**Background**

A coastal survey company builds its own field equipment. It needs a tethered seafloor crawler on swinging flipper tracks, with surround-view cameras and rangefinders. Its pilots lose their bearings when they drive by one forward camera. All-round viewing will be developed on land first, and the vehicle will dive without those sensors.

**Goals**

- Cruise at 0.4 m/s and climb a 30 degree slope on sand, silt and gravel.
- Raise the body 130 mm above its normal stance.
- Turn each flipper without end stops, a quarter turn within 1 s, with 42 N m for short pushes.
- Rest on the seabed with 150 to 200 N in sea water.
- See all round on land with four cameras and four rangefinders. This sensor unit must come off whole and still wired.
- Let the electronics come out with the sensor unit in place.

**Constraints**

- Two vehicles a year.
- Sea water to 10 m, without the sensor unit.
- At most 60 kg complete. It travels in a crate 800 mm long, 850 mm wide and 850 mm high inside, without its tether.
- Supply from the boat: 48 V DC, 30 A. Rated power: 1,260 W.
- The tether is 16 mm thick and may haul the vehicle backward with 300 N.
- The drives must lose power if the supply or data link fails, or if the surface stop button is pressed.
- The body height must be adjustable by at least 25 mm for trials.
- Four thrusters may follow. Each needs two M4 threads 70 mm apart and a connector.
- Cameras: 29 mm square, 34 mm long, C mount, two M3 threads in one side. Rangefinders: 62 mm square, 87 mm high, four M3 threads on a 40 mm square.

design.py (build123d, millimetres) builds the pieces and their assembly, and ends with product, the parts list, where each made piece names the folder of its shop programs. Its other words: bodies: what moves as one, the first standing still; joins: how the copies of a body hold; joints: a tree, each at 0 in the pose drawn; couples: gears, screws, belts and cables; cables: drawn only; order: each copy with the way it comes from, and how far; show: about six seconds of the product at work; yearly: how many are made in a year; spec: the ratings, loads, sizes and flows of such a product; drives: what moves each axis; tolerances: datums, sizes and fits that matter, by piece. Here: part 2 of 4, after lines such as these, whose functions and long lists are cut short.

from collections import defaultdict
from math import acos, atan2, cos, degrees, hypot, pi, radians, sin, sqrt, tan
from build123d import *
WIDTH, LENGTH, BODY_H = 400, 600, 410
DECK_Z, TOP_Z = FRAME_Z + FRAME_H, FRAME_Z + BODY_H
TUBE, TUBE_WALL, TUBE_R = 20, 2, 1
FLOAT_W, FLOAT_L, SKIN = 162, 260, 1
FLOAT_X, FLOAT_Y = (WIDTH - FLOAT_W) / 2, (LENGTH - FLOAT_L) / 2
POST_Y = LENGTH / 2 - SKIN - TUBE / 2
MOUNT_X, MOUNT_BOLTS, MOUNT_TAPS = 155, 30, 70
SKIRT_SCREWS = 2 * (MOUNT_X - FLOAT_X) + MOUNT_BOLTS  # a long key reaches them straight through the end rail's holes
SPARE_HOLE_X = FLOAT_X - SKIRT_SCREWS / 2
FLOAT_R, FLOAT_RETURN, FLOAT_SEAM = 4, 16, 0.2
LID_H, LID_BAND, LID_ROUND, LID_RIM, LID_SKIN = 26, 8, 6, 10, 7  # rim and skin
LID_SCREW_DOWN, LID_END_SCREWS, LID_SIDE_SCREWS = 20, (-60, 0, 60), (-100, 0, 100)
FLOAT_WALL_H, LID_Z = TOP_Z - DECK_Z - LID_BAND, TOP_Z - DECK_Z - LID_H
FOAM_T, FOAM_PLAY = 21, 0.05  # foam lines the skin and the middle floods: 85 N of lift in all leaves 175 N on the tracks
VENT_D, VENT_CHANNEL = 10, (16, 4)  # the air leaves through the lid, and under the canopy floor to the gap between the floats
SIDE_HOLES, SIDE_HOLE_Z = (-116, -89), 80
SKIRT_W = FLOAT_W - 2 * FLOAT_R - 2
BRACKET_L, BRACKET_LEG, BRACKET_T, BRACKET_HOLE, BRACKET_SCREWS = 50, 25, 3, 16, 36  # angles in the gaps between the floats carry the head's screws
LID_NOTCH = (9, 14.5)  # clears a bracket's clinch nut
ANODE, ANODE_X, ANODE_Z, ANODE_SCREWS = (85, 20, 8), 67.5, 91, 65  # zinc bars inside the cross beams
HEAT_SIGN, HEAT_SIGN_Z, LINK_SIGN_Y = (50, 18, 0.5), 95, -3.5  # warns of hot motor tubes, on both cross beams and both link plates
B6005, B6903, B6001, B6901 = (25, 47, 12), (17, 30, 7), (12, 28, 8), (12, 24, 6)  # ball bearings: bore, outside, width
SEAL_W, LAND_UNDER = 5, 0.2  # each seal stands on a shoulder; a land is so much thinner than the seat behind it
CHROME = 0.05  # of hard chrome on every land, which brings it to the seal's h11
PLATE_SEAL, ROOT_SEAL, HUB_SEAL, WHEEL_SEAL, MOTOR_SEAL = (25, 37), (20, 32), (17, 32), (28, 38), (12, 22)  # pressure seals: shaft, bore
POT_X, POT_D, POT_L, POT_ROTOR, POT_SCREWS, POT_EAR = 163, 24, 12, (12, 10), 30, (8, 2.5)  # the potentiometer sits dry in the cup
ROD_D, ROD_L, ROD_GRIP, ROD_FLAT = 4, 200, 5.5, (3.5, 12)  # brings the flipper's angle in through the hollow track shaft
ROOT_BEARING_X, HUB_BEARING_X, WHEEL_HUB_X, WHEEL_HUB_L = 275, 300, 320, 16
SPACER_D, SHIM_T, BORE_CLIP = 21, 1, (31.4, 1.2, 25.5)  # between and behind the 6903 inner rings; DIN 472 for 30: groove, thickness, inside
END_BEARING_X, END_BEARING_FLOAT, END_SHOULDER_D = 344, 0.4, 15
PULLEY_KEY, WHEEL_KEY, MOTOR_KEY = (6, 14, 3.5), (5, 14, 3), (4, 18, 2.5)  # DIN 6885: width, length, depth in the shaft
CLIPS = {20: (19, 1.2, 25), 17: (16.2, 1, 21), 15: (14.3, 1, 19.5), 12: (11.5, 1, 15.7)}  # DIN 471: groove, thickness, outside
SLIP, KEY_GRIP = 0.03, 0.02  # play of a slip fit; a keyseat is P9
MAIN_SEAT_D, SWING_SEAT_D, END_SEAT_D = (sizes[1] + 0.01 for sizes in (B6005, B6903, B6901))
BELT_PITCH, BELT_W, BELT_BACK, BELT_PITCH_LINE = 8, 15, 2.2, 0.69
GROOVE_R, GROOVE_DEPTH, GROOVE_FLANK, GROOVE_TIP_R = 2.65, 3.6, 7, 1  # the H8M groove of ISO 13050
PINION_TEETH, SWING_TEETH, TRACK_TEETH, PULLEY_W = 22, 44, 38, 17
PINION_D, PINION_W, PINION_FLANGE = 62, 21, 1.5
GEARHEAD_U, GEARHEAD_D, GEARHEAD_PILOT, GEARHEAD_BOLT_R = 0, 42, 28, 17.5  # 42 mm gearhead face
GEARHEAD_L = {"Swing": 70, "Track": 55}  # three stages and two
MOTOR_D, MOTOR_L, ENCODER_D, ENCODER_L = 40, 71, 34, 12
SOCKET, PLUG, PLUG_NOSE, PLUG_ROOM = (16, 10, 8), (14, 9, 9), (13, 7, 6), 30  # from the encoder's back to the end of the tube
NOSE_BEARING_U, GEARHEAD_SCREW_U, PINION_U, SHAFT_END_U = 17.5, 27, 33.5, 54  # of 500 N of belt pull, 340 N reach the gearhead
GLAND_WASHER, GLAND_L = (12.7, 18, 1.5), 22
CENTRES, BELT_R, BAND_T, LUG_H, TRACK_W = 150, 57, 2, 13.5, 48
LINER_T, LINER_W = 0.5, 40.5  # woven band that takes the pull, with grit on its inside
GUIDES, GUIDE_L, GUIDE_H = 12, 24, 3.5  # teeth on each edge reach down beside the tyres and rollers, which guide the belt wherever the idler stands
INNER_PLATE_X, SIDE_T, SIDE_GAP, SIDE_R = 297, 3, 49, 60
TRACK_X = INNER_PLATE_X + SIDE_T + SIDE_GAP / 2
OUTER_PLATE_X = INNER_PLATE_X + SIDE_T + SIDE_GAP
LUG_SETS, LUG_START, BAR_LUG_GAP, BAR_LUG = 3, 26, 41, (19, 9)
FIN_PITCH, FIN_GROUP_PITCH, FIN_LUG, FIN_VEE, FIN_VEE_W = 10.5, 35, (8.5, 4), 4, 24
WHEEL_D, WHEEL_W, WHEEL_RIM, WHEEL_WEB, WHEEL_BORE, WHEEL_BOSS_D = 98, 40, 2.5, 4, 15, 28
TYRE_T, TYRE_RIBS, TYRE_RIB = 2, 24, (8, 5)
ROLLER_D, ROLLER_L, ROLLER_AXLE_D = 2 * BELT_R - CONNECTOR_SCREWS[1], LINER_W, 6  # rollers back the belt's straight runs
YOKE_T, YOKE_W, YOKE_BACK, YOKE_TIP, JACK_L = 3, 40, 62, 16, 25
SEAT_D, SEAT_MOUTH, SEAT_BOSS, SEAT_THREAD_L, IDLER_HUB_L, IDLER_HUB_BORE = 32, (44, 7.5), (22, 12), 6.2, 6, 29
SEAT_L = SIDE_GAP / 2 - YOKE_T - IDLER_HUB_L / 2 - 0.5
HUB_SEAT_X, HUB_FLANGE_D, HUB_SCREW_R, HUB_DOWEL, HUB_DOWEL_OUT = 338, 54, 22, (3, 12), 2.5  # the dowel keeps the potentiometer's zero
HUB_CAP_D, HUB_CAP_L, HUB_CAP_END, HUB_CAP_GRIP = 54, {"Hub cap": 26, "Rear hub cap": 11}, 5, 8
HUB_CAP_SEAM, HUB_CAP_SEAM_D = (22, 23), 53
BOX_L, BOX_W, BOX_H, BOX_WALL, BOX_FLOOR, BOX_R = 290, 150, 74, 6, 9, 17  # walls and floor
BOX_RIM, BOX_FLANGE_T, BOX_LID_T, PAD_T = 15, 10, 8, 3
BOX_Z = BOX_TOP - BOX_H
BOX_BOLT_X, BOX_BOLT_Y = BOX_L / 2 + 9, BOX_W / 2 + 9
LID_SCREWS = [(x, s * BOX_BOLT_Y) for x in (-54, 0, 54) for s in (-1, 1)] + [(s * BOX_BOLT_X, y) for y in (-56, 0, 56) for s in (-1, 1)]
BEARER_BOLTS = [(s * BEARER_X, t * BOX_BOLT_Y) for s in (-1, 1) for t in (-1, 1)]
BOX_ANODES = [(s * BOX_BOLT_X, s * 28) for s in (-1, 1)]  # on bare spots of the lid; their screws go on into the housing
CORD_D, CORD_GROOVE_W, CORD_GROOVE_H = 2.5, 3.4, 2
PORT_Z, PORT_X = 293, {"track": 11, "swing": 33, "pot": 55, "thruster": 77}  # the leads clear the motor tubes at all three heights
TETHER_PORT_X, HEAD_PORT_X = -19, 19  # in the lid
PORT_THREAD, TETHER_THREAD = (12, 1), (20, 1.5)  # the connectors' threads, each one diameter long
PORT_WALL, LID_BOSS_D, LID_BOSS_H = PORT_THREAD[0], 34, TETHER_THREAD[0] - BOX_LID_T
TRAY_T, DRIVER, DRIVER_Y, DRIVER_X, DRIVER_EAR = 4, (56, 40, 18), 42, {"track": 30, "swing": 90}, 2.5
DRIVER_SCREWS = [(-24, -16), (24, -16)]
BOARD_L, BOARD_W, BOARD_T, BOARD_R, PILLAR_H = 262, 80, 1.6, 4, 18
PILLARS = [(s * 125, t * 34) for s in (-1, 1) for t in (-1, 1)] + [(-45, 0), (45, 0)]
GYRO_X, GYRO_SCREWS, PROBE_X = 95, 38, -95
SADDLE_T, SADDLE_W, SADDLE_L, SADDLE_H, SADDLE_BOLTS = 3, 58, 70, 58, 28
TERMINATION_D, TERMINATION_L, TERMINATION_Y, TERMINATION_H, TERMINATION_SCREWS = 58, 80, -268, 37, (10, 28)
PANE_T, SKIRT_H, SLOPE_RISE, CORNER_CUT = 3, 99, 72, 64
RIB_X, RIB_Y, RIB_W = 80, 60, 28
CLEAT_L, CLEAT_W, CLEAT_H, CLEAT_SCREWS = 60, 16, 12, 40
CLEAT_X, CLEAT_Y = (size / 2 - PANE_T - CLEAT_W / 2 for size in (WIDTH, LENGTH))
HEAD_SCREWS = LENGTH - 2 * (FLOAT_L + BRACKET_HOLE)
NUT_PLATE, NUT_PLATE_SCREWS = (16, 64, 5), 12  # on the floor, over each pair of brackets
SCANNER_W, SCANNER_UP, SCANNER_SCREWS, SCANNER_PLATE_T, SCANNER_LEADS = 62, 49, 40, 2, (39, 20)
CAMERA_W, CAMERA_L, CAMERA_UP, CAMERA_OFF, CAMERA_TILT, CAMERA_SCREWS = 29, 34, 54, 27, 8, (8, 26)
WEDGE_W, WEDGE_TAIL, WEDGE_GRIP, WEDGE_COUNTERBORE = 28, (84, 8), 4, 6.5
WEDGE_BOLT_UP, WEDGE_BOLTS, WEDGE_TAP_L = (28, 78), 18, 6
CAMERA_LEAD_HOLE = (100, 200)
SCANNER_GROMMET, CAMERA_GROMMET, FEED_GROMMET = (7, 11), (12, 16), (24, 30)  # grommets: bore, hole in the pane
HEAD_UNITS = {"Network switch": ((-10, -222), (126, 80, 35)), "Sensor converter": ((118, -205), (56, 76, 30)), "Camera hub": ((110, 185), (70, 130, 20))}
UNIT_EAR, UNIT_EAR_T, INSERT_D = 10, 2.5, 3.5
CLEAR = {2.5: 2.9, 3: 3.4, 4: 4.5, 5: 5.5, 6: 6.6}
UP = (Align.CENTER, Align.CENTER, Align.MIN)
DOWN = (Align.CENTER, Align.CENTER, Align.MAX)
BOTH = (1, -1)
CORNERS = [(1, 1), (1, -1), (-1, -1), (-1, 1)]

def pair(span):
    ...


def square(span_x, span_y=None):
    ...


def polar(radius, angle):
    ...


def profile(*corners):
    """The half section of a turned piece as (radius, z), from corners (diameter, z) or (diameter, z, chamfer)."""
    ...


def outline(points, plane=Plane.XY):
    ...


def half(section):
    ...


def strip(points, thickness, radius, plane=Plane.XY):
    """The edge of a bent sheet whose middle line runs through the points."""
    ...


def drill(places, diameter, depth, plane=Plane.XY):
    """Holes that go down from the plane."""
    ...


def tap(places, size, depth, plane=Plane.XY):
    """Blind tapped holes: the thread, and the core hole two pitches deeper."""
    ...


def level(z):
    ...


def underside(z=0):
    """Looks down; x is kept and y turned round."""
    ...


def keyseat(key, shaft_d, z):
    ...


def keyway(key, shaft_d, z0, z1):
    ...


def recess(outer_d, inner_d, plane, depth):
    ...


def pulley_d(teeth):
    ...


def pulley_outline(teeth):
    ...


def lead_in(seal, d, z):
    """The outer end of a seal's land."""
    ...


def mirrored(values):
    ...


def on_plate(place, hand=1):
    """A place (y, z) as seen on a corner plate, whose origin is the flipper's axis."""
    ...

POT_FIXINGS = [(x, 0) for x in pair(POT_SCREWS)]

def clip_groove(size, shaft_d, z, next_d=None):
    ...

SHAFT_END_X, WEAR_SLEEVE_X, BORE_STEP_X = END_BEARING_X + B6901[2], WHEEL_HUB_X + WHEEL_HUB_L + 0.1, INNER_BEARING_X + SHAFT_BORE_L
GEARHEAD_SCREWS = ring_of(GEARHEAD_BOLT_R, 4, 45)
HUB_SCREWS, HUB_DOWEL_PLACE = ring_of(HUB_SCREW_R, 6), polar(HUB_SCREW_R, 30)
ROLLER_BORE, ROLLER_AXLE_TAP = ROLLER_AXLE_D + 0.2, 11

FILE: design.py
ROLLER_SECTION = profile((ROLLER_BORE, -ROLLER_L / 2), (ROLLER_D, -ROLLER_L / 2, 0.5), (ROLLER_D, ROLLER_L / 2, 0.5), (ROLLER_BORE, ROLLER_L / 2))
ROLLER_AXLE_SECTION = profile((0, -SIDE_GAP / 2), (ROLLER_AXLE_D, -SIDE_GAP / 2, 0.2), (ROLLER_AXLE_D, SIDE_GAP / 2, 0.2), (0, SIDE_GAP / 2))


def make_roller():
    with BuildPart() as part:
        revolve(half(ROLLER_SECTION), Axis.Z)
    return part.part


def make_roller_axle():
    """It is also a spacer between the side plates."""
    with BuildPart() as part:
        revolve(half(ROLLER_AXLE_SECTION), Axis.Z)
        for end in (level(SIDE_GAP / 2), underside(-SIDE_GAP / 2)):
            tap([(0, 0)], 4, ROLLER_AXLE_TAP, end)
    return part.part


YOKE_FORK = SEAT_BOSS[1] + 0.4
YOKE_LINE = [(x, s * (SIDE_GAP - YOKE_T) / 2) for x, s in ((YOKE_TIP, -1), (YOKE_T / 2 - YOKE_BACK, -1), (YOKE_T / 2 - YOKE_BACK, 1), (YOKE_TIP, 1))]


def make_yoke():
    """Its forks push the oblong bosses of the idler's two seats and keep them from turning; its origin is on their axis."""
    with BuildPart() as part:
        extrude(strip(YOKE_LINE, YOKE_T, YOKE_T, Plane.XZ), YOKE_W / 2, both=True)
        with Locations((-SEAT_BOSS[0] / 2, 0)):
            Box(YOKE_BACK, YOKE_FORK, SIDE_GAP, align=(Align.MIN, Align.CENTER, Align.CENTER), mode=Mode.SUBTRACT)
    return part.part


def wheel_section(bore, z0, z1):
    d, rim, w = WHEEL_D - 0.1, WHEEL_D - 2 * WHEEL_RIM, WHEEL_W / 2
    return profile((bore, z0, 0.4), (rim, z0), (rim, -w, 0.3), (d, -w, 0.5), (d, w, 0.5), (rim, w, 0.3), (rim, z1), (bore, z1, 0.3))


DRIVE_HUB = (WHEEL_HUB_X - TRACK_X, WHEEL_HUB_X + WHEEL_HUB_L - TRACK_X)
DRIVE_WHEEL_SECTION, IDLER_WHEEL_SECTION = wheel_section(WHEEL_BORE, *DRIVE_HUB), wheel_section(IDLER_HUB_BORE, *pair(IDLER_HUB_L))


def dish(hub, boss_d):
    recess(WHEEL_D - 2 * WHEEL_RIM, boss_d, level(hub[1]), hub[1] - WHEEL_WEB / 2)
    recess(WHEEL_D - 2 * WHEEL_RIM, boss_d, underside(hub[0]), -hub[0] - WHEEL_WEB / 2)


def make_drive_wheel():
    with BuildPart() as part:
        revolve(half(DRIVE_WHEEL_SECTION), Axis.Z)
        dish(DRIVE_HUB, WHEEL_BOSS_D)
        keyway(WHEEL_KEY, WHEEL_BORE, *DRIVE_HUB)
    return part.part


def make_idler_wheel():
    with BuildPart() as part:
        revolve(half(IDLER_WHEEL_SECTION), Axis.Z)
        dish(pair(IDLER_HUB_L), SEAT_MOUTH[0])  # the boss shields both seals across a gap of 0.5
    return part.part


def make_tyre():
    """The rib tops drive the belt; sand falls into the grooves between them, and out at their ends."""
    base_r = WHEEL_D / 2 + TYRE_T
    with BuildPart() as part:
        with BuildSketch():
            Circle(base_r)
            with PolarLocations(0, TYRE_RIBS):
                Polygon((base_r - 0.5, -TYRE_RIB[0] / 2), (BELT_R, -TYRE_RIB[1] / 2), (BELT_R, TYRE_RIB[1] / 2), (base_r - 0.5, TYRE_RIB[0] / 2), align=None)
            Circle(BELT_R, mode=Mode.INTERSECT)
            Circle(WHEEL_D / 2, mode=Mode.SUBTRACT)
        extrude(amount=WHEEL_W / 2, both=True)
    return part.part


def wheel_land(mouth_z, bearing_z):
    """A hard chromed land, wider than the bearing beyond it: the bearing is pressed on first, and the seat slides over both with its seal."""
    end = mouth_z + SEAL_W - 0.5
    return [*lead_in(WHEEL_SEAL, WHEEL_LAND_D, end), (END_SHOULDER_D, end), (END_SHOULDER_D, bearing_z)]


def seat_bore(depth):
    """From the floor to the mouth."""
    return [(SEAT_RELIEF_D, depth + SEAT_RELIEF), (SEAT_RELIEF_D, depth), (END_SEAT_D, depth), (END_SEAT_D, SEAL_W, 0.3), (WHEEL_SEAL[1], SEAL_W), (WHEEL_SEAL[1], 0, 0.5)]


SEAT_Z, SEAT_DEPTH, SEAT_RELIEF, SEAT_RELIEF_D = IDLER_HUB_L / 2 + 0.5, SEAL_W + 0.5 + B6901[2], 0.6, 20
AXLE_SHOULDER = SEAT_Z + SEAT_DEPTH - B6901[2] - 0.1  # each bearing ends 0.1 short of its seat's shoulder
AXLE_KNURL_D, WHEEL_LAND_D = IDLER_HUB_BORE + 0.04, WHEEL_SEAL[0] - 2 * CHROME
AXLE_SIDE = [(AXLE_KNURL_D, IDLER_HUB_L / 2 - 0.5), (WHEEL_LAND_D, IDLER_HUB_L / 2), *wheel_land(SEAT_Z, AXLE_SHOULDER), (B6901[0], AXLE_SHOULDER),
             (B6901[0], AXLE_SHOULDER + B6901[2], 0.5), (0, AXLE_SHOULDER + B6901[2])]
AXLE_SECTION = profile(*AXLE_SIDE, *[(d, -z, *rest) for d, z, *rest in reversed(AXLE_SIDE)])
WEAR_SLEEVE_L, WEAR_SLEEVE_BORE = END_BEARING_X - WEAR_SLEEVE_X, B6901[0] - 0.02
WEAR_SLEEVE_SECTION = profile((WEAR_SLEEVE_BORE, 0, 0.4), (WHEEL_LAND_D, 0, 0.3), *wheel_land(HUB_SEAT_X - WEAR_SLEEVE_X, WEAR_SLEEVE_L), (WEAR_SLEEVE_BORE, WEAR_SLEEVE_L))
SEAT_END, SEAT_CORE_L = SEAT_L + YOKE_T - 0.1, SEAT_THREAD_L + 1.3  # the tapped hole is blind, so that no water passes the seal
IDLER_SEAT_SECTION = profile((SEAT_MOUTH[0], 0, 0.5), (*SEAT_MOUTH, 0.5), (SEAT_D, SEAT_MOUTH[1]), (SEAT_D, SEAT_L, 0.5), (SEAT_BOSS[0] + 2, SEAT_L), (SEAT_BOSS[0] + 2, SEAT_END),
                             (5, SEAT_END), (5, SEAT_END - SEAT_THREAD_L), (4.2, SEAT_END - SEAT_THREAD_L), (4.2, SEAT_END - SEAT_CORE_L), (0, SEAT_END - SEAT_CORE_L),
                             (0, SEAT_DEPTH + SEAT_RELIEF), *seat_bore(SEAT_DEPTH))
HUB_SEAT_DEPTH = SHAFT_END_X + END_BEARING_FLOAT - HUB_SEAT_X
ROD_HOLE, ROD_END = ROD_D - 0.05, HUB_SEAT_DEPTH + SEAT_RELIEF + ROD_GRIP  # this hole is blind too
HUB_FLANGE_Z, HUB_SEAT_L = OUTER_PLATE_X - HUB_SEAT_X, ROD_END + 1.3
HUB_SEAT_SECTION = profile((HUB_FLANGE_D, 0, 0.5), (HUB_FLANGE_D, HUB_FLANGE_Z, 0.3), (SEAT_D, HUB_FLANGE_Z), (SEAT_D, HUB_SEAT_L, 0.5), (0, HUB_SEAT_L),
                           (0, ROD_END), (ROD_HOLE, ROD_END), (ROD_HOLE, HUB_SEAT_DEPTH + SEAT_RELIEF), *seat_bore(HUB_SEAT_DEPTH))


def hub_cap_section(name):
    length, (z0, z1) = HUB_CAP_L[name], HUB_CAP_SEAM
    seam = [(HUB_CAP_D, z0), (HUB_CAP_SEAM_D, z0), (HUB_CAP_SEAM_D, z1), (HUB_CAP_D, z1)] if name == "Hub cap" else []
    return profile((HUB_CAP_D, 0, 0.5), *seam, (HUB_CAP_D, length, 1.5), (0, length), (0, length - HUB_CAP_END), (SEAT_D + 0.2, length - HUB_CAP_END), (SEAT_D + 0.2, 0, 0.3))


def make_idler_axle():
    with BuildPart() as part:
        revolve(half(AXLE_SECTION), Axis.Z)
    return part.part


def make_wear_sleeve():
    """Pressed onto the track shaft with sealant; it also keeps the drive wheel on."""
    with BuildPart() as part:
        revolve(half(WEAR_SLEEVE_SECTION), Axis.Z)
    return part.part


def make_idler_seat():
    with BuildPart() as part:
        revolve(half(IDLER_SEAT_SECTION), Axis.Z)
        with BuildSketch(level(SEAT_L)):
            Circle(SEAT_D / 2)
            SlotOverall(*SEAT_BOSS, mode=Mode.SUBTRACT)
        extrude(amount=YOKE_T, mode=Mode.SUBTRACT)
    return part.part


def make_hub_seat():
    with BuildPart() as part:
        revolve(half(HUB_SEAT_SECTION), Axis.Z)
        drill(HUB_SCREWS, 3, HUB_FLANGE_Z, level(HUB_FLANGE_Z))
        drill([HUB_DOWEL_PLACE], HUB_DOWEL[0], HUB_FLANGE_Z, level(HUB_FLANGE_Z))
    return part.part


def make_hub_cap(name):
    length = HUB_CAP_L[name]
    with BuildPart() as part:
        revolve(half(hub_cap_section(name)), Axis.Z)
        drill(HUB_SCREWS, CLEAR[3], length, level(length))
        drill(HUB_SCREWS, 6, length - HUB_CAP_GRIP, level(length))
    return part.part


LINER_R = BELT_R + LINER_T
BAND_R = LINER_R + BAND_T
BAND_L = 2 * (CENTRES + pi * BAND_R)


def on_band(s):
    """The place on the belt's outside at s along it, from where it meets the idler at +y; z points out, y across."""
    s, flip = s % (BAND_L / 2), s % BAND_L >= BAND_L / 2
    wrapped, straight = min(s, pi * BAND_R), max(s - pi * BAND_R, 0)
    out = Vector(*polar(1, 90 - degrees(wrapped / BAND_R)))
    place = Plane(Vector(CENTRES / 2 - straight, 0) + out * BAND_R, x_dir=(out.Y, -out.X, 0), z_dir=out).location
    return Pos(CENTRES / 2, 0) * Rot(0, 0, 180 * flip) * place


def lug(widths, vee):
    """A tapered lug right across the belt, straight or with a vee in its middle."""
    line = [(-vee / 2, -TRACK_W / 2), (-vee / 2, -FIN_VEE_W / 2), (vee / 2, 0), (-vee / 2, FIN_VEE_W / 2), (-vee / 2, TRACK_W / 2)] if vee else [(0, y) for y in pair(TRACK_W)]
    with BuildPart() as part:
        loft([outline([(x + w / 2, y) for x, y in line] + [(x - w / 2, y) for x, y in reversed(line)], level(z)) for w, z in zip(widths, (-1, LUG_H))], ruled=True)
    return part.part


# Each set of lugs: two thick bars, then four groups of three chevron fins that point either way in turn
SET_L = BAND_L / LUG_SETS
SET_STARTS = [LUG_START + k * SET_L for k in range(LUG_SETS)]
BARS = [s + d for s in SET_STARTS for d in pair(BAR_LUG_GAP)]
FIN_GROUPS = [[s + SET_L / 2 + (k - 1.5) * FIN_GROUP_PITCH + n * FIN_PITCH for n in (-1, 0, 1)] for s in SET_STARTS for k in range(4)]


def guide_places(edge):
    """The teeth of the two edges take turns, so that they leave the mould, and sand passes between them."""
    return [on_band((k + edge / 4) * BAND_L / GUIDES) * Pos(0, edge * (TRACK_W + LINER_W) / 4) for k in range(GUIDES)]


def band(outer_r, inner_r):
    with BuildSketch() as sketch, Locations((CENTRES / 2, 0)):
        SlotCenterToCenter(CENTRES, 2 * outer_r)
        SlotCenterToCenter(CENTRES, 2 * inner_r, mode=Mode.SUBTRACT)
    return sketch.sketch


def make_track_belt():
    bar, fins = lug(BAR_LUG, 0), [lug(FIN_LUG, -s * FIN_VEE) for s in BOTH]
    with BuildPart() as part:
        with Locations(*guide_places(1), *guide_places(-1)):
            Box(GUIDE_L, (TRACK_W - LINER_W) / 2, 10, align=DOWN)
        extrude(band(LINER_R, BELT_R - GUIDE_H), TRACK_W, both=True, mode=Mode.INTERSECT)
        extrude(band(BAND_R, LINER_R), TRACK_W / 2, both=True)
        with Locations(*map(on_band, BARS)):
            add(bar)
        for k, fin in enumerate(fins):
            with Locations(*[on_band(s) for group in FIN_GROUPS[k::2] for s in group]):
                add(fin)
    return part.part


# ---------------------------------------------------------------- floats: origin on the deck, in the middle of the float

WALL_LINE = [((SKIN - FLOAT_W) / 2, FLOAT_RETURN - FLOAT_L / 2), ((SKIN - FLOAT_W) / 2, (SKIN - FLOAT_L) / 2), ((FLOAT_W - SKIN) / 2, (SKIN - FLOAT_L) / 2),
             ((FLOAT_W - SKIN) / 2, FLOAT_L / 2 - FLOAT_RETURN - FLOAT_SEAM)]
LID_SCREW_Z = TOP_Z - DECK_Z - LID_SCREW_DOWN
OUTER_SKIRT_HOLES = [(MOUNT_X - FLOAT_X + d, CLEAR[4]) for d in pair(MOUNT_BOLTS)] + [(SPARE_HOLE_X - FLOAT_X, CLEAR[6])]
CLINCH_HOLE = 5.4
SKIRT_HOLES = {"Float wall A": OUTER_SKIRT_HOLES, "Float wall B": [(-x, d) for x, d in OUTER_SKIRT_HOLES],
               "Float wall inner": [(x, CLINCH_HOLE) for x in pair(SKIRT_SCREWS)]}
BRACKET_NUTS = [(x, TOP_Z - DECK_Z - BRACKET_HOLE) for x in pair(BRACKET_SCREWS)]


def end_holes(name):
    """(x, z, diameter) on a wall's end and its skirt."""
    holes = [(x, LID_SCREW_Z, 2.5) for x in LID_END_SCREWS] + [(x, -TUBE / 2, d) for x, d in SKIRT_HOLES[name]]
    return holes + [(x, z, CLINCH_HOLE) for x, z in BRACKET_NUTS if name == "Float wall inner"]


def side_holes(name):
    """(y, z) on a wall's long side."""
    return [(y, LID_SCREW_Z) for y in LID_SIDE_SCREWS] + [(y, SIDE_HOLE_Z) for y in SIDE_HOLES if name == "Float wall A"]


def make_float_wall(name):
    """Half of the skin: an end with its skirt, one side and a short return."""
    end, side = Plane.XZ.offset(FLOAT_L / 2), Plane.YZ.offset(FLOAT_W / 2)
    with BuildPart() as part:
        extrude(strip(WALL_LINE, SKIN, FLOAT_R - SKIN), FLOAT_WALL_H, dir=(0, 0, 1))
        with Locations((0, (SKIN - FLOAT_L) / 2)):
            Box(SKIRT_W, SKIN, TUBE, align=DOWN)
        drill(side_holes(name), 2.5, SKIN, side)
        for x, z, d in end_holes(name):
            drill([(x, z)], d, SKIN, end)
    return part.part


FOAM_X, FOAM_Y = (size / 2 - SKIN - FOAM_PLAY - FOAM_T / 2 for size in (FLOAT_W, FLOAT_L))
FOAM_SLABS = {"Float side foam": (FOAM_T, 2 * FOAM_Y + FOAM_T), "Float end foam": (2 * FOAM_X - FOAM_T - 2 * FOAM_PLAY, FOAM_T)}


def make_float_foam(name):
    with BuildPart() as part:
        with BuildSketch():
            RectangleRounded(*FOAM_SLABS[name], FLOAT_R)
        extrude(amount=LID_Z)
    return part.part


LID_PILOT, LID_PILOT_DEPTH = 1.7, 6.5
LID_NOTCHES = square(BRACKET_SCREWS, FLOAT_L - LID_RIM)


def make_float_lid():
    """Its underside lies at z = 0; the vent's channel runs to -x."""
    with BuildPart() as part:
        with BuildSketch(level(LID_H - LID_BAND)):
            RectangleRounded(FLOAT_W, FLOAT_L, LID_ROUND + 1)
        extrude(amount=LID_BAND)
        fillet(part.edges().group_by(Axis.Z)[-1], LID_ROUND)
        with BuildSketch():
            RectangleRounded(FLOAT_W - 2 * SKIN, FLOAT_L - 2 * SKIN, LID_ROUND)
        extrude(amount=LID_H - LID_BAND)
        with BuildSketch():
            RectangleRounded(FLOAT_W - 2 * LID_RIM, FLOAT_L - 2 * LID_RIM, 10)
        extrude(amount=LID_H - LID_SKIN, mode=Mode.SUBTRACT)
        for s in BOTH:
            z = LID_H - LID_SCREW_DOWN
            drill([(x, 0) for x in LID_END_SCREWS], LID_PILOT, LID_PILOT_DEPTH, Plane((0, s * (FLOAT_L / 2 - SKIN), z), x_dir=(1, 0, 0), z_dir=(0, s, 0)))
            drill([(y, 0) for y in LID_SIDE_SCREWS], LID_PILOT, LID_PILOT_DEPTH, Plane((s * (FLOAT_W / 2 - SKIN), 0, z), x_dir=(0, 1, 0), z_dir=(s, 0, 0)))
        with Locations(*LID_NOTCHES):
            Box(LID_NOTCH[0], LID_RIM, LID_NOTCH[1], align=UP, mode=Mode.SUBTRACT)
        drill([(0, 0)], VENT_D, LID_SKIN, level(LID_H))
        with BuildSketch(level(LID_H)):
            SlotCenterPoint((-FLOAT_W / 2, 0), (0, 0), VENT_CHANNEL[0])
        extrude(amount=-VENT_CHANNEL[1], mode=Mode.SUBTRACT)
    return part.part


BRACKET_WALL_HOLES = [(x, BRACKET_HOLE, CLEAR[4]) for x in pair(BRACKET_SCREWS)] + [(0, LID_SCREW_DOWN, 6)]


def make_head_bracket():
    """An angle along x: its shelf runs along y, and its other leg along z, down the float's wall."""
    corners = [(0, 0), (BRACKET_LEG, 0), (BRACKET_LEG, BRACKET_T), (BRACKET_T, BRACKET_T), (BRACKET_T, BRACKET_LEG), (0, BRACKET_LEG)]
    with BuildPart() as part:
        extrude(outline(corners, Plane.YZ), BRACKET_L / 2, both=True)
        drill([(0, BRACKET_HOLE)], CLEAR[5], BRACKET_T, level(BRACKET_T))
        for x, z, d in BRACKET_WALL_HOLES:
            drill([(x, z)], d, BRACKET_T, Plane.XZ)
    return part.part


# ---------------------------------------------------------------- electronics housing and tether

def box_outline(grow):
    with BuildSketch() as sketch:
        RectangleRounded(BOX_L + 2 * grow, BOX_W + 2 * grow, BOX_R + grow)
    return sketch.sketch


def box_cavity(gap=0):
    with BuildSketch() as sketch:
        RectangleRounded(BOX_L - 2 * (BOX_WALL + gap), BOX_W - 2 * (PORT_WALL + gap), BOX_R - BOX_WALL - gap)
    return sketch.sketch


PORTS_X = mirrored(PORT_X.values())
TRAY_TAPS = [(sx * x + sy * dx, sy * (DRIVER_Y + dy)) for sx, sy in CORNERS for x in DRIVER_X.values() for dx, dy in DRIVER_SCREWS] + [(GYRO_X + d, 0) for d in pair(GYRO_SCREWS)] + [(PROBE_X, 0)]


def make_housing():
    with BuildPart() as part:
        extrude(box_outline(0), BOX_H)
        extrude(Pos(0, 0, BOX_H) * box_outline(BOX_RIM), -BOX_FLANGE_T)
        extrude(Pos(0, 0, BOX_FLOOR) * box_cavity(), BOX_H, mode=Mode.SUBTRACT)
        extrude(Pos(0, 0, BOX_H) * (box_outline(CORD_GROOVE_W / 2) - box_outline(-CORD_GROOVE_W / 2)), -CORD_GROOVE_H, mode=Mode.SUBTRACT)
        drill(LID_SCREWS + BOX_ANODES, 4, BOX_FLANGE_T, level(BOX_H))
        drill(BEARER_BOLTS, CLEAR[5], BOX_FLANGE_T, level(BOX_H))
        tap(PILLARS, 3, 6, level(BOX_FLOOR))
        for s in BOTH:  # bulkhead connectors, M12 x 1
            drill([(x, 0) for x in PORTS_X], PORT_THREAD[0], PORT_WALL, Plane((0, s * BOX_W / 2, PORT_Z - BOX_Z), x_dir=(1, 0, 0), z_dir=(0, s, 0)))
    return part.part


def make_housing_lid():
    top, boss = level(BOX_LID_T), level(BOX_LID_T + LID_BOSS_H)
    with BuildPart() as part:
        extrude(box_outline(BOX_RIM), BOX_LID_T)
        with BuildSketch(top):
            SlotCenterToCenter(HEAD_PORT_X - TETHER_PORT_X, LID_BOSS_D)
        extrude(amount=LID_BOSS_H)
        drill(LID_SCREWS + BOX_ANODES, CLEAR[4], BOX_LID_T, top)
        drill(BEARER_BOLTS, CLEAR[5], BOX_LID_T, top)
        drill([(TETHER_PORT_X, 0)], TETHER_THREAD[0], BOX_LID_T + LID_BOSS_H, boss)  # M20 x 1.5
        drill([(HEAD_PORT_X, 0)], PORT_THREAD[0], BOX_LID_T + LID_BOSS_H, boss)  # M12 x 1
    return part.part

def make_tray():
    with BuildPart() as part:
        extrude(box_cavity(1), TRAY_T)
        drill(PILLARS, CLEAR[3], TRAY_T, level(TRAY_T))
        drill(TRAY_TAPS, 3, TRAY_T, level(TRAY_T))
    return part.part


def make_housing_pad():
    with BuildPart() as part:
        with BuildSketch():
            RectangleRounded(TUBE, BOX_W + 2 * BOX_RIM + 4, 2)
        extrude(amount=PAD_T)
        drill([(0, y) for y in pair(2 * BOX_BOLT_Y)], CLEAR[5], PAD_T, level(PAD_T))
    return part.part


def make_main_board():
    with BuildPart() as part:
        with BuildSketch():
            RectangleRounded(BOARD_L, BOARD_W, BOARD_R)
        extrude(amount=BOARD_T)
        drill(PILLARS, 3.2, BOARD_T, level(BOARD_T))
    return part.part


# The saddle's origin lies on the top end rail, under its outer edge.
SADDLE_LINE = [(s * (SADDLE_W - SADDLE_T) / 2, z) for s, z in ((-1, SADDLE_H), (-1, SADDLE_T / 2), (1, SADDLE_T / 2), (1, SADDLE_H))]
SADDLE_Y = -POST_Y - TUBE / 2
SADDLE_SLOPE = [(12, SADDLE_H), (SADDLE_L, TERMINATION_H + 7)]
SADDLE_SCREWS = [(TERMINATION_Y - SADDLE_Y + y, TERMINATION_H) for y in TERMINATION_SCREWS]


def make_tether_saddle():
    with BuildPart() as part:
        extrude(strip(SADDLE_LINE, SADDLE_T, SADDLE_T, Plane.XZ), SADDLE_L, dir=(0, 1, 0))
        extrude(outline([*SADDLE_SLOPE, (SADDLE_L, SADDLE_H)], Plane.YZ), SADDLE_W, both=True, mode=Mode.SUBTRACT)
        drill([(x, TUBE / 2) for x in pair(SADDLE_BOLTS)], CLEAR[5], SADDLE_T, level(SADDLE_T))
        drill(SADDLE_SCREWS, CLEAR[4], SADDLE_W, Plane.YZ.offset(SADDLE_W / 2))
    return part.part


# ---------------------------------------------------------------- canopy

def canopy_faces(inset):
    """The corners of each kind of pane, on the outside or an inset within it. Slopes and facets lean 45 degrees."""
    a, b, top = WIDTH / 2 - inset, LENGTH / 2 - inset, SKIRT_H + SLOPE_RISE - inset
    eave = SKIRT_H - inset * (sqrt(2) - 1)
    run = top - eave
    cut = CORNER_CUT - inset * (2 - sqrt(2))
    apex, crown = eave - cut / sqrt(2), cut + run * (sqrt(2) - 2)

    def both_sides(points, axis):
        return points + [tuple(-v if k == axis else v for k, v in enumerate(p)) for p in reversed(points)]

    end_eave, side_eave = (a - cut, b, eave), (a, b - cut, eave)
    end_top, side_top = (a - run - crown, b - run, top), (a - run, b - run - crown, top)
    return {"End skirt": both_sides([(a, b, 0), (a, b, apex), end_eave], 0), "Side skirt": both_sides([(a, b, 0), (a, b, apex), side_eave], 1),
            "End slope": both_sides([end_eave, end_top], 0), "Side slope": both_sides([side_eave, side_top], 1),
            "Corner facet": [(a, b, apex), side_eave, side_top, end_top, end_eave], "Canopy top": both_sides(both_sides([side_top, end_top], 0), 1)}


# Each pane's plane: z points out of the canopy, x up the pane from the middle of its lowest edge.
PANES = {
    "End skirt": Plane((0, LENGTH / 2, 0), x_dir=(0, 0, 1), z_dir=(0, 1, 0)),
    "Side skirt": Plane((WIDTH / 2, 0, 0), x_dir=(0, 0, 1), z_dir=(1, 0, 0)),
    "End slope": Plane((0, LENGTH / 2, SKIRT_H), x_dir=(0, -1, 1), z_dir=(0, 1, 1)),
    "Side slope": Plane((WIDTH / 2, 0, SKIRT_H), x_dir=(-1, 0, 1), z_dir=(1, 0, 1)),
    "Corner facet": Plane(canopy_faces(0)["Corner facet"][0], x_dir=(-1, -1, sqrt(2)), z_dir=(1, 1, sqrt(2))),
    "Canopy top": level(SKIRT_H + SLOPE_RISE),
}
SCANNER_LEAD_HOLES = [(SCANNER_UP + SCANNER_LEADS[0], y) for y in pair(SCANNER_LEADS[1])]
SLOPE_HOLES = [([(SCANNER_UP + x, y) for x, y in square(SCANNER_SCREWS)], CLEAR[3]), (SCANNER_LEAD_HOLES, SCANNER_GROMMET[1])]
WEDGE_HOLES = [(x, y) for x in WEDGE_BOLT_UP for y in pair(WEDGE_BOLTS)]
PANE_HOLES = {"End slope": SLOPE_HOLES, "Side slope": SLOPE_HOLES, "Corner facet": [(WEDGE_HOLES, CLEAR[3])],
              "Canopy top": [(square(2 * CAMERA_LEAD_HOLE[0], 2 * CAMERA_LEAD_HOLE[1]), CAMERA_GROMMET[1])]}


def pane_corners(name, inset):
    return [tuple(PANES[name].to_local_coords(Vector(p)))[:2] for p in canopy_faces(inset)[name]]


def make_pane(name):
    """A clear pane with mitred edges; its outer face lies at z = 0."""
    with BuildPart() as part:
        loft([outline(pane_corners(name, inset), level(-inset)) for inset in (0, PANE_T)], ruled=True)
        for places, d in PANE_HOLES.get(name, []):
            drill(places, d, PANE_T)
    return part.part


def make_canopy_rib():
    """x runs inward from the skirt."""
    eave = canopy_faces(PANE_T)["End slope"][0][2]
    with BuildPart() as part:
        extrude(outline([(0, 0), (RIB_W, 0), (RIB_W, eave + RIB_W), (0, eave)]), PANE_T / 2, both=True)
    return part.part


def make_canopy_cleat():
    with BuildPart() as part:
        Box(CLEAT_W, CLEAT_L, CLEAT_H, align=UP)
        drill([(0, y) for y in pair(CLEAT_SCREWS)], 4, CLEAT_H, level(CLEAT_H))
    return part.part


def make_nut_plate():
    """Gives the head's screws a steel thread."""
    top = level(NUT_PLATE[2])
    with BuildPart() as part:
        with BuildSketch():
            RectangleRounded(*NUT_PLATE[:2], 4)
        extrude(amount=NUT_PLATE[2])
        drill([(0, y) for y in pair(HEAD_SCREWS)], 5, NUT_PLATE[2], top)
        drill([(0, y) for y in pair(NUT_PLATE_SCREWS)], 3, NUT_PLATE[2], top)
    return part.part


HEAD_FIXINGS, NUT_PLATE_FIXINGS = square(2 * FLOAT_X, HEAD_SCREWS), square(2 * FLOAT_X, NUT_PLATE_SCREWS)
CLEAT_FIXINGS = square(2 * CLEAT_X, CLEAT_SCREWS) + square(CLEAT_SCREWS, 2 * CLEAT_Y)
UNIT_FIXINGS = [(x, y + d) for (x, y), (_, depth, _) in HEAD_UNITS.values() for d in pair(depth + UNIT_EAR)]


def make_canopy_floor():
    top = level(PANE_T)
    with BuildPart() as part:
        Box(WIDTH, LENGTH, PANE_T, align=UP)
        drill(HEAD_FIXINGS, CLEAR[5], PANE_T, top)
        drill(NUT_PLATE_FIXINGS, CLEAR[3], PANE_T, top)
        drill(CLEAT_FIXINGS, CLEAR[4], PANE_T, top)
        drill([(HEAD_PORT_X, 0)], FEED_GROMMET[1], PANE_T, top)
        drill(UNIT_FIXINGS, INSERT_D, PANE_T, top)
    return part.part


def make_scanner_plate():
    with BuildPart() as part:
        with BuildSketch():
            RectangleRounded(SCANNER_W, SCANNER_W + 4, 4)
            Circle(16, mode=Mode.SUBTRACT)
        extrude(amount=SCANNER_PLATE_T)
        drill(square(SCANNER_SCREWS), CLEAR[3], SCANNER_PLATE_T, level(SCANNER_PLATE_T))
    return part.part


# On its facet a camera looks down -x, tilted toward the pane: z is its axis, x its top.
CAMERA_PLANE = Plane((CAMERA_UP, 0, CAMERA_OFF), x_dir=(-sin(radians(CAMERA_TILT)), 0, cos(radians(CAMERA_TILT))), z_dir=(-cos(radians(CAMERA_TILT)), 0, -sin(radians(CAMERA_TILT))))
WEDGE_SEAT = [CAMERA_PLANE.from_local_coords((-CAMERA_W / 2, 0, z)) for z in (0, CAMERA_L - 2)]
WEDGE_SIDE = [(p.X, p.Z) for p in WEDGE_SEAT] + [(WEDGE_SEAT[1].X, 0), (WEDGE_TAIL[0], 0), WEDGE_TAIL]
WEDGE_FOOT = Plane(CAMERA_PLANE.location.inverse())  # the facet, in the camera's axes


def make_camera_wedge():
    """Spreads a knock on the lens over the facet. It has the camera's axes."""
    seat = Plane((-CAMERA_W / 2, 0, 0), x_dir=(0, 0, 1), z_dir=(1, 0, 0))
    screws = [(z, 0) for z in CAMERA_SCREWS]
    with BuildPart() as part:
        extrude(outline(WEDGE_SIDE, Plane(WEDGE_FOOT.origin, x_dir=WEDGE_FOOT.x_dir, z_dir=-WEDGE_FOOT.y_dir)), WEDGE_W / 2, both=True)
        drill(screws, CLEAR[3], WEDGE_GRIP, seat)
        drill(screws, WEDGE_COUNTERBORE, CAMERA_OFF, seat.offset(-WEDGE_GRIP))
        tap(WEDGE_HOLES, 3, WEDGE_TAP_L, Plane(WEDGE_FOOT.origin, x_dir=WEDGE_FOOT.x_dir, z_dir=-WEDGE_FOOT.z_dir))
    return part.part


# ---------------------------------------------------------------- bought pieces

CAP_HEADS = {3: (5.5, 2.5), 4: (7, 3), 5: (8.5, 4), 6: (10, 5)}  # ISO 4762: head, key
BUTTON_HEADS = {2.5: (4.7, 1.4, 1.5), 3: (5.7, 1.65, 2), 4: (7.6, 2.2, 2.5), 5: (9.5, 2.75, 3), 6: (10.5, 3.3, 4)}  # ISO 7380: head, height, key
NUTS = {3: (5.5, 2.4, 1.6), 4: (7, 3.2, 1.8), 5: (8, 4.7, 1.5), 6: (10, 5.2, 1.8)}  # flats, height, nylon collar


def hexagon(flats, z0, z1, mode=Mode.ADD):
    with BuildSketch(level(z0)) as sketch:
        RegularPolygon(flats / 2, 6, major_radius=False)
    extrude(sketch.sketch, z1 - z0, mode=mode)


def revolved(*corners):
    revolve(half(profile(*corners)), Axis.Z)


def make_cap_screw(size, length):
    head, key = CAP_HEADS[size]
    with BuildPart() as part:
        revolved((0, -length), (size, -length, 0.12 * size), (size, 0), (head, 0), (head, size, 0.1 * size), (0, size))
        hexagon(key, 0.45 * size, size, Mode.SUBTRACT)
    return part.part


def make_button_screw(size, length):
    head, height, key = BUTTON_HEADS[size]
    with BuildPart() as part:
        revolved((0, -length), (size, -length, 0.12 * size), (size, 0), (head, 0), (head, 0.15 * height), (0.9 * head, 0.4 * height), (0.4 * head, height), (0, height))
        hexagon(key, 0.4 * height, height, Mode.SUBTRACT)
    return part.part


def make_tapping_screw(size, length):
    with BuildPart() as part:
        revolved((0, -length), (0.2 * size, -length), (size, 0.8 * size - length), (size, 0), (1.9 * size, 0), (1.9 * size, 0.48 * size), (1.25 * size, 0.83 * size), (0, 0.83 * size))
    return part.part


def make_jack_screw():
    with BuildPart() as part:
        revolved((0, -JACK_L), (5, -JACK_L, 0.6), (5, 0), (0, 0))
        hexagon(NUTS[5][0], 0, 3.5)
    return part.part


def make_dowel(d, length):
    with BuildPart() as part:
        revolved((0, 0), (d, 0, d / 10), (d, length, d / 10), (0, length))
    return part.part


def make_anode():
    with BuildPart() as part:
        with BuildSketch():
            RectangleRounded(*ANODE[:2], 5)
        extrude(amount=ANODE[2])
        drill([(x, 0) for x in pair(ANODE_SCREWS)], CLEAR[5], ANODE[2], level(ANODE[2]))
    return part.part


def make_nut(size, locking=True):
    flats, height, collar = NUTS[size]
    with BuildPart() as part:
        hexagon(flats, 0, height)
        if locking:
            Cylinder(0.43 * flats, height + collar, align=UP)
        Hole(size / 2)
    return part.part


def make_heat_sign():
    with BuildPart() as part:
        Box(*HEAT_SIGN, align=UP)
    return part.part


def make_insert():
    with BuildPart() as part:
        revolved((2.5, -PANE_T), (INSERT_D, -PANE_T), (INSERT_D, 0), (2.5, 0))
    return part.part


def make_clinch_nut():
    with BuildPart() as part:
        revolved((4, -0.9), (CLINCH_HOLE, -0.9), (CLINCH_HOLE, 0), (7.9, 0), (7.9, 2), (4, 2))
    return part.part


def make_ring(bore, outside, width):
    with BuildPart() as part:
        Cylinder(outside / 2, width, align=UP)
        Hole(bore / 2)
    return part.part


def make_grommet(bore, hole):
    """Its groove takes a pane that lies under z = 0."""
    with BuildPart() as part:
        revolved((bore, -PANE_T - 1.5), (hole + 1.6, -PANE_T - 1.5, 1), (hole + 1.6, -PANE_T), (hole, -PANE_T), (hole, 0), (hole + 4, 0), (hole + 4, 1.5, 1), (bore, 1.5))
    return part.part


def make_belt_liner():
    with BuildPart() as part:
        extrude(band(LINER_R, BELT_R), LINER_W / 2, both=True)
    return part.part


def make_bearing(sizes, ring):
    bore, outside, width = sizes
    split = bore + 0.32 * (outside - bore)
    return make_ring(bore, split, width) if ring == "inner" else make_ring(split + 0.5, outside, width)


def make_lip_seal(shaft, bore):
    """The lip points to +z."""
    with BuildPart() as part:
        revolved((shaft + 1, 0), (bore, 0), (bore, SEAL_W), (bore - 2.5, SEAL_W), (bore - 2.5, 1.5), (shaft + 3.5, 1.5), (shaft + 3.5, SEAL_W - 0.5), (shaft, SEAL_W - 0.5), (shaft, SEAL_W - 1.5))
    return part.part


def make_o_ring(bore, cord):
    with BuildPart() as part:
        Torus((bore + cord) / 2, cord / 2)
    return part.part


def make_lid_seal():
    with BuildPart() as part:
        extrude(box_outline(0.55 * CORD_D) - box_outline(-0.55 * CORD_D), CORD_D)
        chamfer(part.edges().filter_by(Plane.XY), 0.3 * CORD_D)
    return part.part


def make_key(key):
    """Lies along z, on the plane x = 0."""
    with BuildPart() as part:
        with BuildSketch(Plane((0, 0, 0), x_dir=(0, 0, 1), z_dir=(1, 0, 0))):
            SlotOverall(key[1], key[0])
        extrude(amount=key[0])
    return part.part


def make_circlip(size):
    groove, thickness, outside = CLIPS[size]
    with BuildPart() as part:
        with BuildSketch():
            Circle(outside / 2)
            Circle(groove / 2, mode=Mode.SUBTRACT)
            Rectangle(outside, 2, align=(Align.MIN, Align.CENTER), mode=Mode.SUBTRACT)
        extrude(amount=thickness)
    return part.part


def make_bore_clip():
    groove, thickness, inside = BORE_CLIP
    with BuildPart() as part:
        with BuildSketch():
            Circle(groove / 2)
            Circle(inside / 2, mode=Mode.SUBTRACT)
            Rectangle(groove, 6, align=(Align.MIN, Align.CENTER), mode=Mode.SUBTRACT)
        extrude(amount=thickness)
    return part.part


def make_gland():
    with BuildPart() as part:
        revolved((0, -8), (12, -8), (12, 5.5), (16.7, 5.5), (16.7, 16), (12, GLAND_L), (0, GLAND_L))
        hexagon(15, 0, 3.5)
        Hole(3.25)
    return part.part


# A gearhead and its shaft are drawn from its face, motor and encoder from its back; the output shaft points to +z.
SHAFT_L, ENCODER_Z = SHAFT_END_U - GEARHEAD_U, -MOTOR_L
SOCKET_Z, PLUG_Z = ENCODER_Z - ENCODER_L, ENCODER_Z - ENCODER_L - SOCKET[2]
MOTOR_KEY_U, PINION_CLIP_U = SHAFT_END_U - 1.5 - MOTOR_KEY[1] / 2, PINION_U - CLIPS[12][1]


def make_gearhead(kind):
    back = -GEARHEAD_L[kind]
    with BuildPart() as part:
        revolved((6.1, back), (GEARHEAD_D, back, 0.5), (GEARHEAD_D, 0, 0.5), (GEARHEAD_PILOT - SLIP, 0), (GEARHEAD_PILOT - SLIP, 2), (12.1, 2), (12.1, -16),
                 (34, -16), (34, back + 6), (6.1, back + 6))
        drill(GEARHEAD_SCREWS, 4, 10)
    return part.part


def make_gearhead_shaft(kind):
    carrier = 13 - GEARHEAD_L[kind]
    with BuildPart() as part:
        revolved((0, carrier), (33, carrier), (33, -16.1), (12, -16.1), *clip_groove(12, 12, PINION_CLIP_U - GEARHEAD_U), *lead_in(MOTOR_SEAL, 12, SHAFT_L), (0, SHAFT_L))
        keyseat(MOTOR_KEY, 12, MOTOR_KEY_U - GEARHEAD_U)
        drill([(0, 0)], 4, 10, level(SHAFT_L))
    return part.part


def make_motor():
    with BuildPart() as part:
        revolved((6.1, ENCODER_Z), (MOTOR_D, ENCODER_Z, 0.5), (MOTOR_D, 0, 0.5), (6.1, 0), (6.1, -7), (32, -7), (32, ENCODER_Z + 14), (6.1, ENCODER_Z + 14))
    return part.part


def make_motor_rotor():
    with BuildPart() as part:
        revolved((0, ENCODER_Z - 7), (6, ENCODER_Z - 7), (6, ENCODER_Z + 14.1), (31, ENCODER_Z + 14.1), (31, -7.1), (6, -7.1), (6, 7), (9, 7), (9, 12.5), (0, 12.5))
    return part.part


def plug_nose(play, z):
    """Keyed by one cut corner."""
    x, y = PLUG_NOSE[0] / 2 + play, PLUG_NOSE[1] / 2 + play
    return outline([(-x, -y), (x, -y), (x, y - 2), (x - 2, y), (-x, y)], level(z))


def make_encoder():
    """The socket on its back also takes the motor's two leads."""
    side = SOCKET[1] / 2
    with BuildPart() as part:
        revolved((0, SOCKET_Z), (ENCODER_D, SOCKET_Z, 1), (ENCODER_D, ENCODER_Z), (8, ENCODER_Z), (8, ENCODER_Z - 8), (0, ENCODER_Z - 8))
        with Locations((0, 0, SOCKET_Z)):
            Box(*SOCKET, align=DOWN)
        extrude(plug_nose(0.05, PLUG_Z), PLUG_NOSE[2], mode=Mode.SUBTRACT)
        extrude(outline([(side, PLUG_Z + 1.5), (side + 0.6, PLUG_Z + 3.5), (side, PLUG_Z + 3.5)], Plane.YZ), 2, both=True)
    return part.part


def make_motor_plug():
    """The socket's mouth lies at z = 0; its latch hooks behind the socket's barb."""
    side = SOCKET[1] / 2
    latch = [(side - 1, -PLUG[2]), (side + 1.7, -PLUG[2]), (side + 1.7, 5), (side + 0.7, 5), (side + 0.1, 3.55), (side + 0.7, 3.55), (side + 0.7, 2 - PLUG[2]), (side - 1, 2 - PLUG[2])]
    with BuildPart() as part:
        Box(*PLUG, align=DOWN)
        extrude(plug_nose(0, 0), PLUG_NOSE[2])
        extrude(outline(latch, Plane.YZ), 2, both=True)
    return part.part


def make_pinion():
    """A stock flanged pulley, bored and broached through; a screw and washer clamp it against a circlip."""
    inner, outer = PINION_FLANGE, PINION_W - PINION_FLANGE
    with BuildPart() as part:
        extrude(Pos(0, 0, inner) * pulley_outline(PINION_TEETH), outer - inner)
        for z in (0, outer):
            with Locations((0, 0, z)):
                Cylinder(PINION_D / 2, PINION_FLANGE, align=UP)
        recess(46, 22, level(PINION_W), PINION_FLANGE)
        recess(36, 22, level(PINION_W), 8)
        drill([(0, 0)], 12, PINION_W, level(PINION_W))
        keyway(MOTOR_KEY, 12, 0, PINION_W)
    return part.part


def make_toothed_belt(teeth, motor):
    """Round the large pulley at the origin and the pinion on +x; its teeth are drawn on the free spans."""
    span, large, small = hypot(*on_plate(motor)), pulley_d(teeth) / 2, pulley_d(PINION_TEETH) / 2
    normal = degrees(acos((large - small) / span))
    free = sqrt(span**2 - (large - small) ** 2)

    def loop(grow):
        a, b = (Vector(x, 0) + Vector(*polar(r + grow, normal)) for x, r in ((0, large), (span, small)))
        with BuildSketch() as sketch:
            with BuildLine():
                ThreePointArc(a, (-large - grow, 0), (a.X, -a.Y))
                ThreePointArc(b, (span + small + grow, 0), (b.X, -b.Y))
                Line(a, b)
                Line((a.X, -a.Y), (b.X, -b.Y))
            make_face()
        return sketch.sketch

    with BuildPart() as part:
        with BuildSketch():
            with Locations(*[Rot(0, 0, s * normal) * Pos(large - 0.8, -s * d) for s in BOTH for d in range(22, int(free) - 14, BELT_PITCH)]):
                Circle(GROOVE_R - 0.2)
            add(loop(BELT_BACK) - loop(0))
        extrude(amount=BELT_W / 2, both=True)
    return part.part


def make_pot():
    """Its lead leaves at the back, on the axis."""
    room_d, room_l = POT_ROTOR[0] + 0.2, POT_ROTOR[1] + 0.2
    with BuildPart() as part:
        with BuildSketch():
            SlotCenterToCenter(POT_SCREWS, POT_EAR[0])
        extrude(amount=POT_EAR[1])
        revolved((0, 0), (POT_D, 0), (POT_D, POT_L, 0.5), (0, POT_L))
        drill([(0, 0)], room_d, room_l, underside())
        drill(POT_FIXINGS, CLEAR[3], POT_EAR[1], level(POT_EAR[1]))
    return part.part


def make_pot_shaft():
    """Hollow, with a D bore and a lead-in."""
    with BuildSketch() as bore:
        Circle((ROD_D + SLIP) / 2)
        with Locations((ROD_FLAT[0] - ROD_D / 2 + SLIP / 2, 0)):
            Rectangle(ROD_D, ROD_D, align=(Align.MIN, Align.CENTER), mode=Mode.SUBTRACT)
    with BuildPart() as part:
        with BuildSketch(level(0.1)):
            Circle(POT_ROTOR[0] / 2)
            add(bore.sketch, mode=Mode.SUBTRACT)
        extrude(amount=POT_ROTOR[1])
        with Locations((0, 0, 0.1)):
            Cone(ROD_D / 2 + 0.8, ROD_D / 2 - 0.7, 1.5, align=UP, mode=Mode.SUBTRACT)
    return part.part


PORT_OUT, ELBOW_OUT, ELBOW_L = 21, 13, 12


def make_bulkhead(thread, body):
    """A bulkhead socket with its plug mated; the wall's outer face lies at z = 0."""
    with BuildPart() as part:
        revolved((0, -thread), (thread, -thread, 0.6), (thread, 6), (body, 6), (body, PORT_OUT - 4), (body - 5, PORT_OUT), (0, PORT_OUT))
        hexagon(body + 1, 0, 5)
    return part.part


def make_elbow_bulkhead():
    """Its plug is angled, and turns the lead toward +y."""
    with BuildPart() as part:
        add(make_bulkhead(PORT_THREAD[0], 15))
        with Locations(Plane((0, 0, ELBOW_OUT), z_dir=(0, 1, 0))):
            Cylinder(3.5, ELBOW_L, align=UP)
    return part.part


def make_driver():
    """Its sockets stand in a row along the +y edge."""
    length, width, height = DRIVER
    with BuildPart() as part:
        Box(length, width, DRIVER_EAR, align=UP)
        with Locations((0, 4)):
            Box(length, width - 8, height - 6, align=UP)
        with Locations((0, 11)):
            Box(length - 6, 10, height, align=UP)
        drill(DRIVER_SCREWS, CLEAR[3], DRIVER_EAR, level(DRIVER_EAR))
    return part.part


def make_gyro():
    with BuildPart() as part:
        Box(GYRO_SCREWS + 8, 24, DRIVER_EAR, align=UP)
        Box(GYRO_SCREWS - 10, 24, 12, align=UP)
        drill([(x, 0) for x in pair(GYRO_SCREWS)], CLEAR[3], DRIVER_EAR, level(DRIVER_EAR))
    return part.part


def make_leak_probe():
    with BuildPart() as part:
        with Locations((-8, 0)):
            Box(26, 12, DRIVER_EAR, align=UP)
        drill([(0, 0)], CLEAR[3], DRIVER_EAR, level(DRIVER_EAR))
    return part.part


def make_pillar():
    with BuildPart() as part:
        hexagon(5.5, 0, PILLAR_H)
        Cylinder(1.5, TRAY_T + 5, align=DOWN)
        drill([(0, 0)], 3, 8, level(PILLAR_H))
    return part.part


def make_termination():
    """Takes the tether's pull; the tether comes in at -z."""
    flats = SADDLE_W - 2 * SADDLE_T
    with BuildPart() as part:
        revolved((0, -16), (22, -16), (28, 0), (TERMINATION_D, 0, 3), (TERMINATION_D, TERMINATION_L, 3), (20, TERMINATION_L), (16, TERMINATION_L + 12), (0, TERMINATION_L + 12))
        Box(flats, 2 * TERMINATION_D, 4 * TERMINATION_L, mode=Mode.INTERSECT)
        for s in BOTH:
            drill([(z, 0) for z in TERMINATION_SCREWS], 4, 10, Plane((s * flats / 2, 0, 0), x_dir=(0, 0, 1), z_dir=(s, 0, 0)))
    return part.part


SCANNER_BASE_H, SCANNER_WINDOW_TOP, SCANNER_H, SCANNER_PLUG_Z, SCANNER_THREAD_L = 42, 72, 87, 10, 8


def make_scanner():
    """Its back, with the plugs, lies toward +x."""
    with BuildPart() as part:
        with BuildSketch() as base:
            Rectangle(SCANNER_W, SCANNER_W)
            chamfer(base.vertices(), 4)
        extrude(amount=SCANNER_BASE_H)
        chamfer(part.edges().group_by(Axis.Z)[-1], 3)
        with Locations(*[Rot(0, 0, a) * Pos(SCANNER_W / 2, k * 7) for a in (90, 180, 270) for k in range(-3, 4)]):
            Box(5, 3.5, 18, align=UP, mode=Mode.SUBTRACT)  # cooling fins
        with Locations((0, 0, SCANNER_BASE_H)):
            Cone(25, 21, SCANNER_WINDOW_TOP - SCANNER_BASE_H, align=UP)
        with Locations((20, 0, SCANNER_BASE_H)):
            Box(12, 18, SCANNER_WINDOW_TOP - SCANNER_BASE_H, align=UP)
        with Locations((SCANNER_LEADS[0] - 3, 0, SCANNER_PLUG_Z)):
            Box(13, SCANNER_LEADS[1] + 14, 22, align=UP)
        drill(square(SCANNER_SCREWS), 3, SCANNER_THREAD_L, underside())
    return part.part


def make_scanner_cap():
    with BuildPart() as part:
        with BuildSketch(level(SCANNER_WINDOW_TOP)):
            RectangleRounded(51, 51, 9)
        extrude(amount=SCANNER_H - SCANNER_WINDOW_TOP)
        chamfer(part.edges().filter_by(Plane.XY), 2.5)
        with Locations(*[(x, y, SCANNER_WINDOW_TOP + 2) for x, y in square(43)]):
            Cylinder(5.5, 9, align=UP)
        drill(square(43), 6, 6, level(SCANNER_H))
        with Locations((0, 0, SCANNER_H)):
            Box(32, 32, 0.8, align=DOWN, mode=Mode.SUBTRACT)
    return part.part


CAMERA_PLUG = (-8, 26)
C_MOUNT = 25.4  # 1"-32 UN


def make_camera():
    with BuildPart() as part:
        Box(CAMERA_W, CAMERA_W, CAMERA_L, align=UP)
        chamfer(part.edges().filter_by(Axis.Z), 1.5)
        with Locations((CAMERA_PLUG[0], 0)):
            Box(8, 13, CAMERA_PLUG[1], align=DOWN)
        with Locations((8, 7)):
            Cylinder(4, 6, align=DOWN)
        drill([(0, 0)], C_MOUNT, 4, level(CAMERA_L))
        drill([(z, 0) for z in CAMERA_SCREWS], 3, 5.5, Plane((-CAMERA_W / 2, 0, 0), x_dir=(0, 0, 1), z_dir=(-1, 0, 0)))
    return part.part


def make_lens():
    """A fisheye lens with its iris and focus rings."""
    with BuildPart() as part:
        with BuildSketch(Plane.XZ):
            with BuildLine():
                rim = [(0, -3.5), (C_MOUNT, -3.5), (C_MOUNT, 0), (28, 0), (28, 7), (31, 7), (31, 14), (28, 14), (28, 17), (31, 17), (31, 26), (29, 26), (29, 30), (32, 30),
                       (32, 38), (55, 43), (55, 52), (47, 53), (45, 51)]
                Polyline(*[(d / 2, z) for d, z in rim])
                RadiusArc((rim[-1][0] / 2, rim[-1][1]), (0, 57), -45)
                Line((0, 57), (0, rim[0][1]))
            make_face()
        revolve(axis=Axis.Z)
    return part.part


def make_head_unit(name):
    width, depth, height = HEAD_UNITS[name][1]
    with BuildPart() as part:
        Box(width, depth, height, align=UP)
        fillet(part.edges().filter_by(Axis.Z), 4)
        Box(2 * UNIT_EAR, depth + 2 * UNIT_EAR, UNIT_EAR_T, align=UP)
        drill([(0, y) for y in pair(depth + UNIT_EAR)], CLEAR[2.5], UNIT_EAR_T, level(UNIT_EAR_T))
    return part.part


# ---------------------------------------------------------------- places, joins and order of assembly

PLACES, BODIES = defaultdict(list), defaultdict(list)
JOINS, JOINTS, COUPLES, DRIVES = [], [], [], []
X, Y, Z = Vector(1, 0, 0), Vector(0, 1, 0), Vector(0, 0, 1)


def at(origin, z=Z, x=None):
    return Plane(origin, x_dir=x, z_dir=z).location


def outward(place):
    return Plane(place).z_dir


def turned_over(place):
    return place * Rot(180, 0, 0)


def put(name, place, body="frame"):
    PLACES[name].append(place)
    BODIES[body].append(f"{name}-{len(PLACES[name])}")
    return BODIES[body][-1]


def join(how, first, *others):
    JOINS.extend([first, other, how] for other in others)
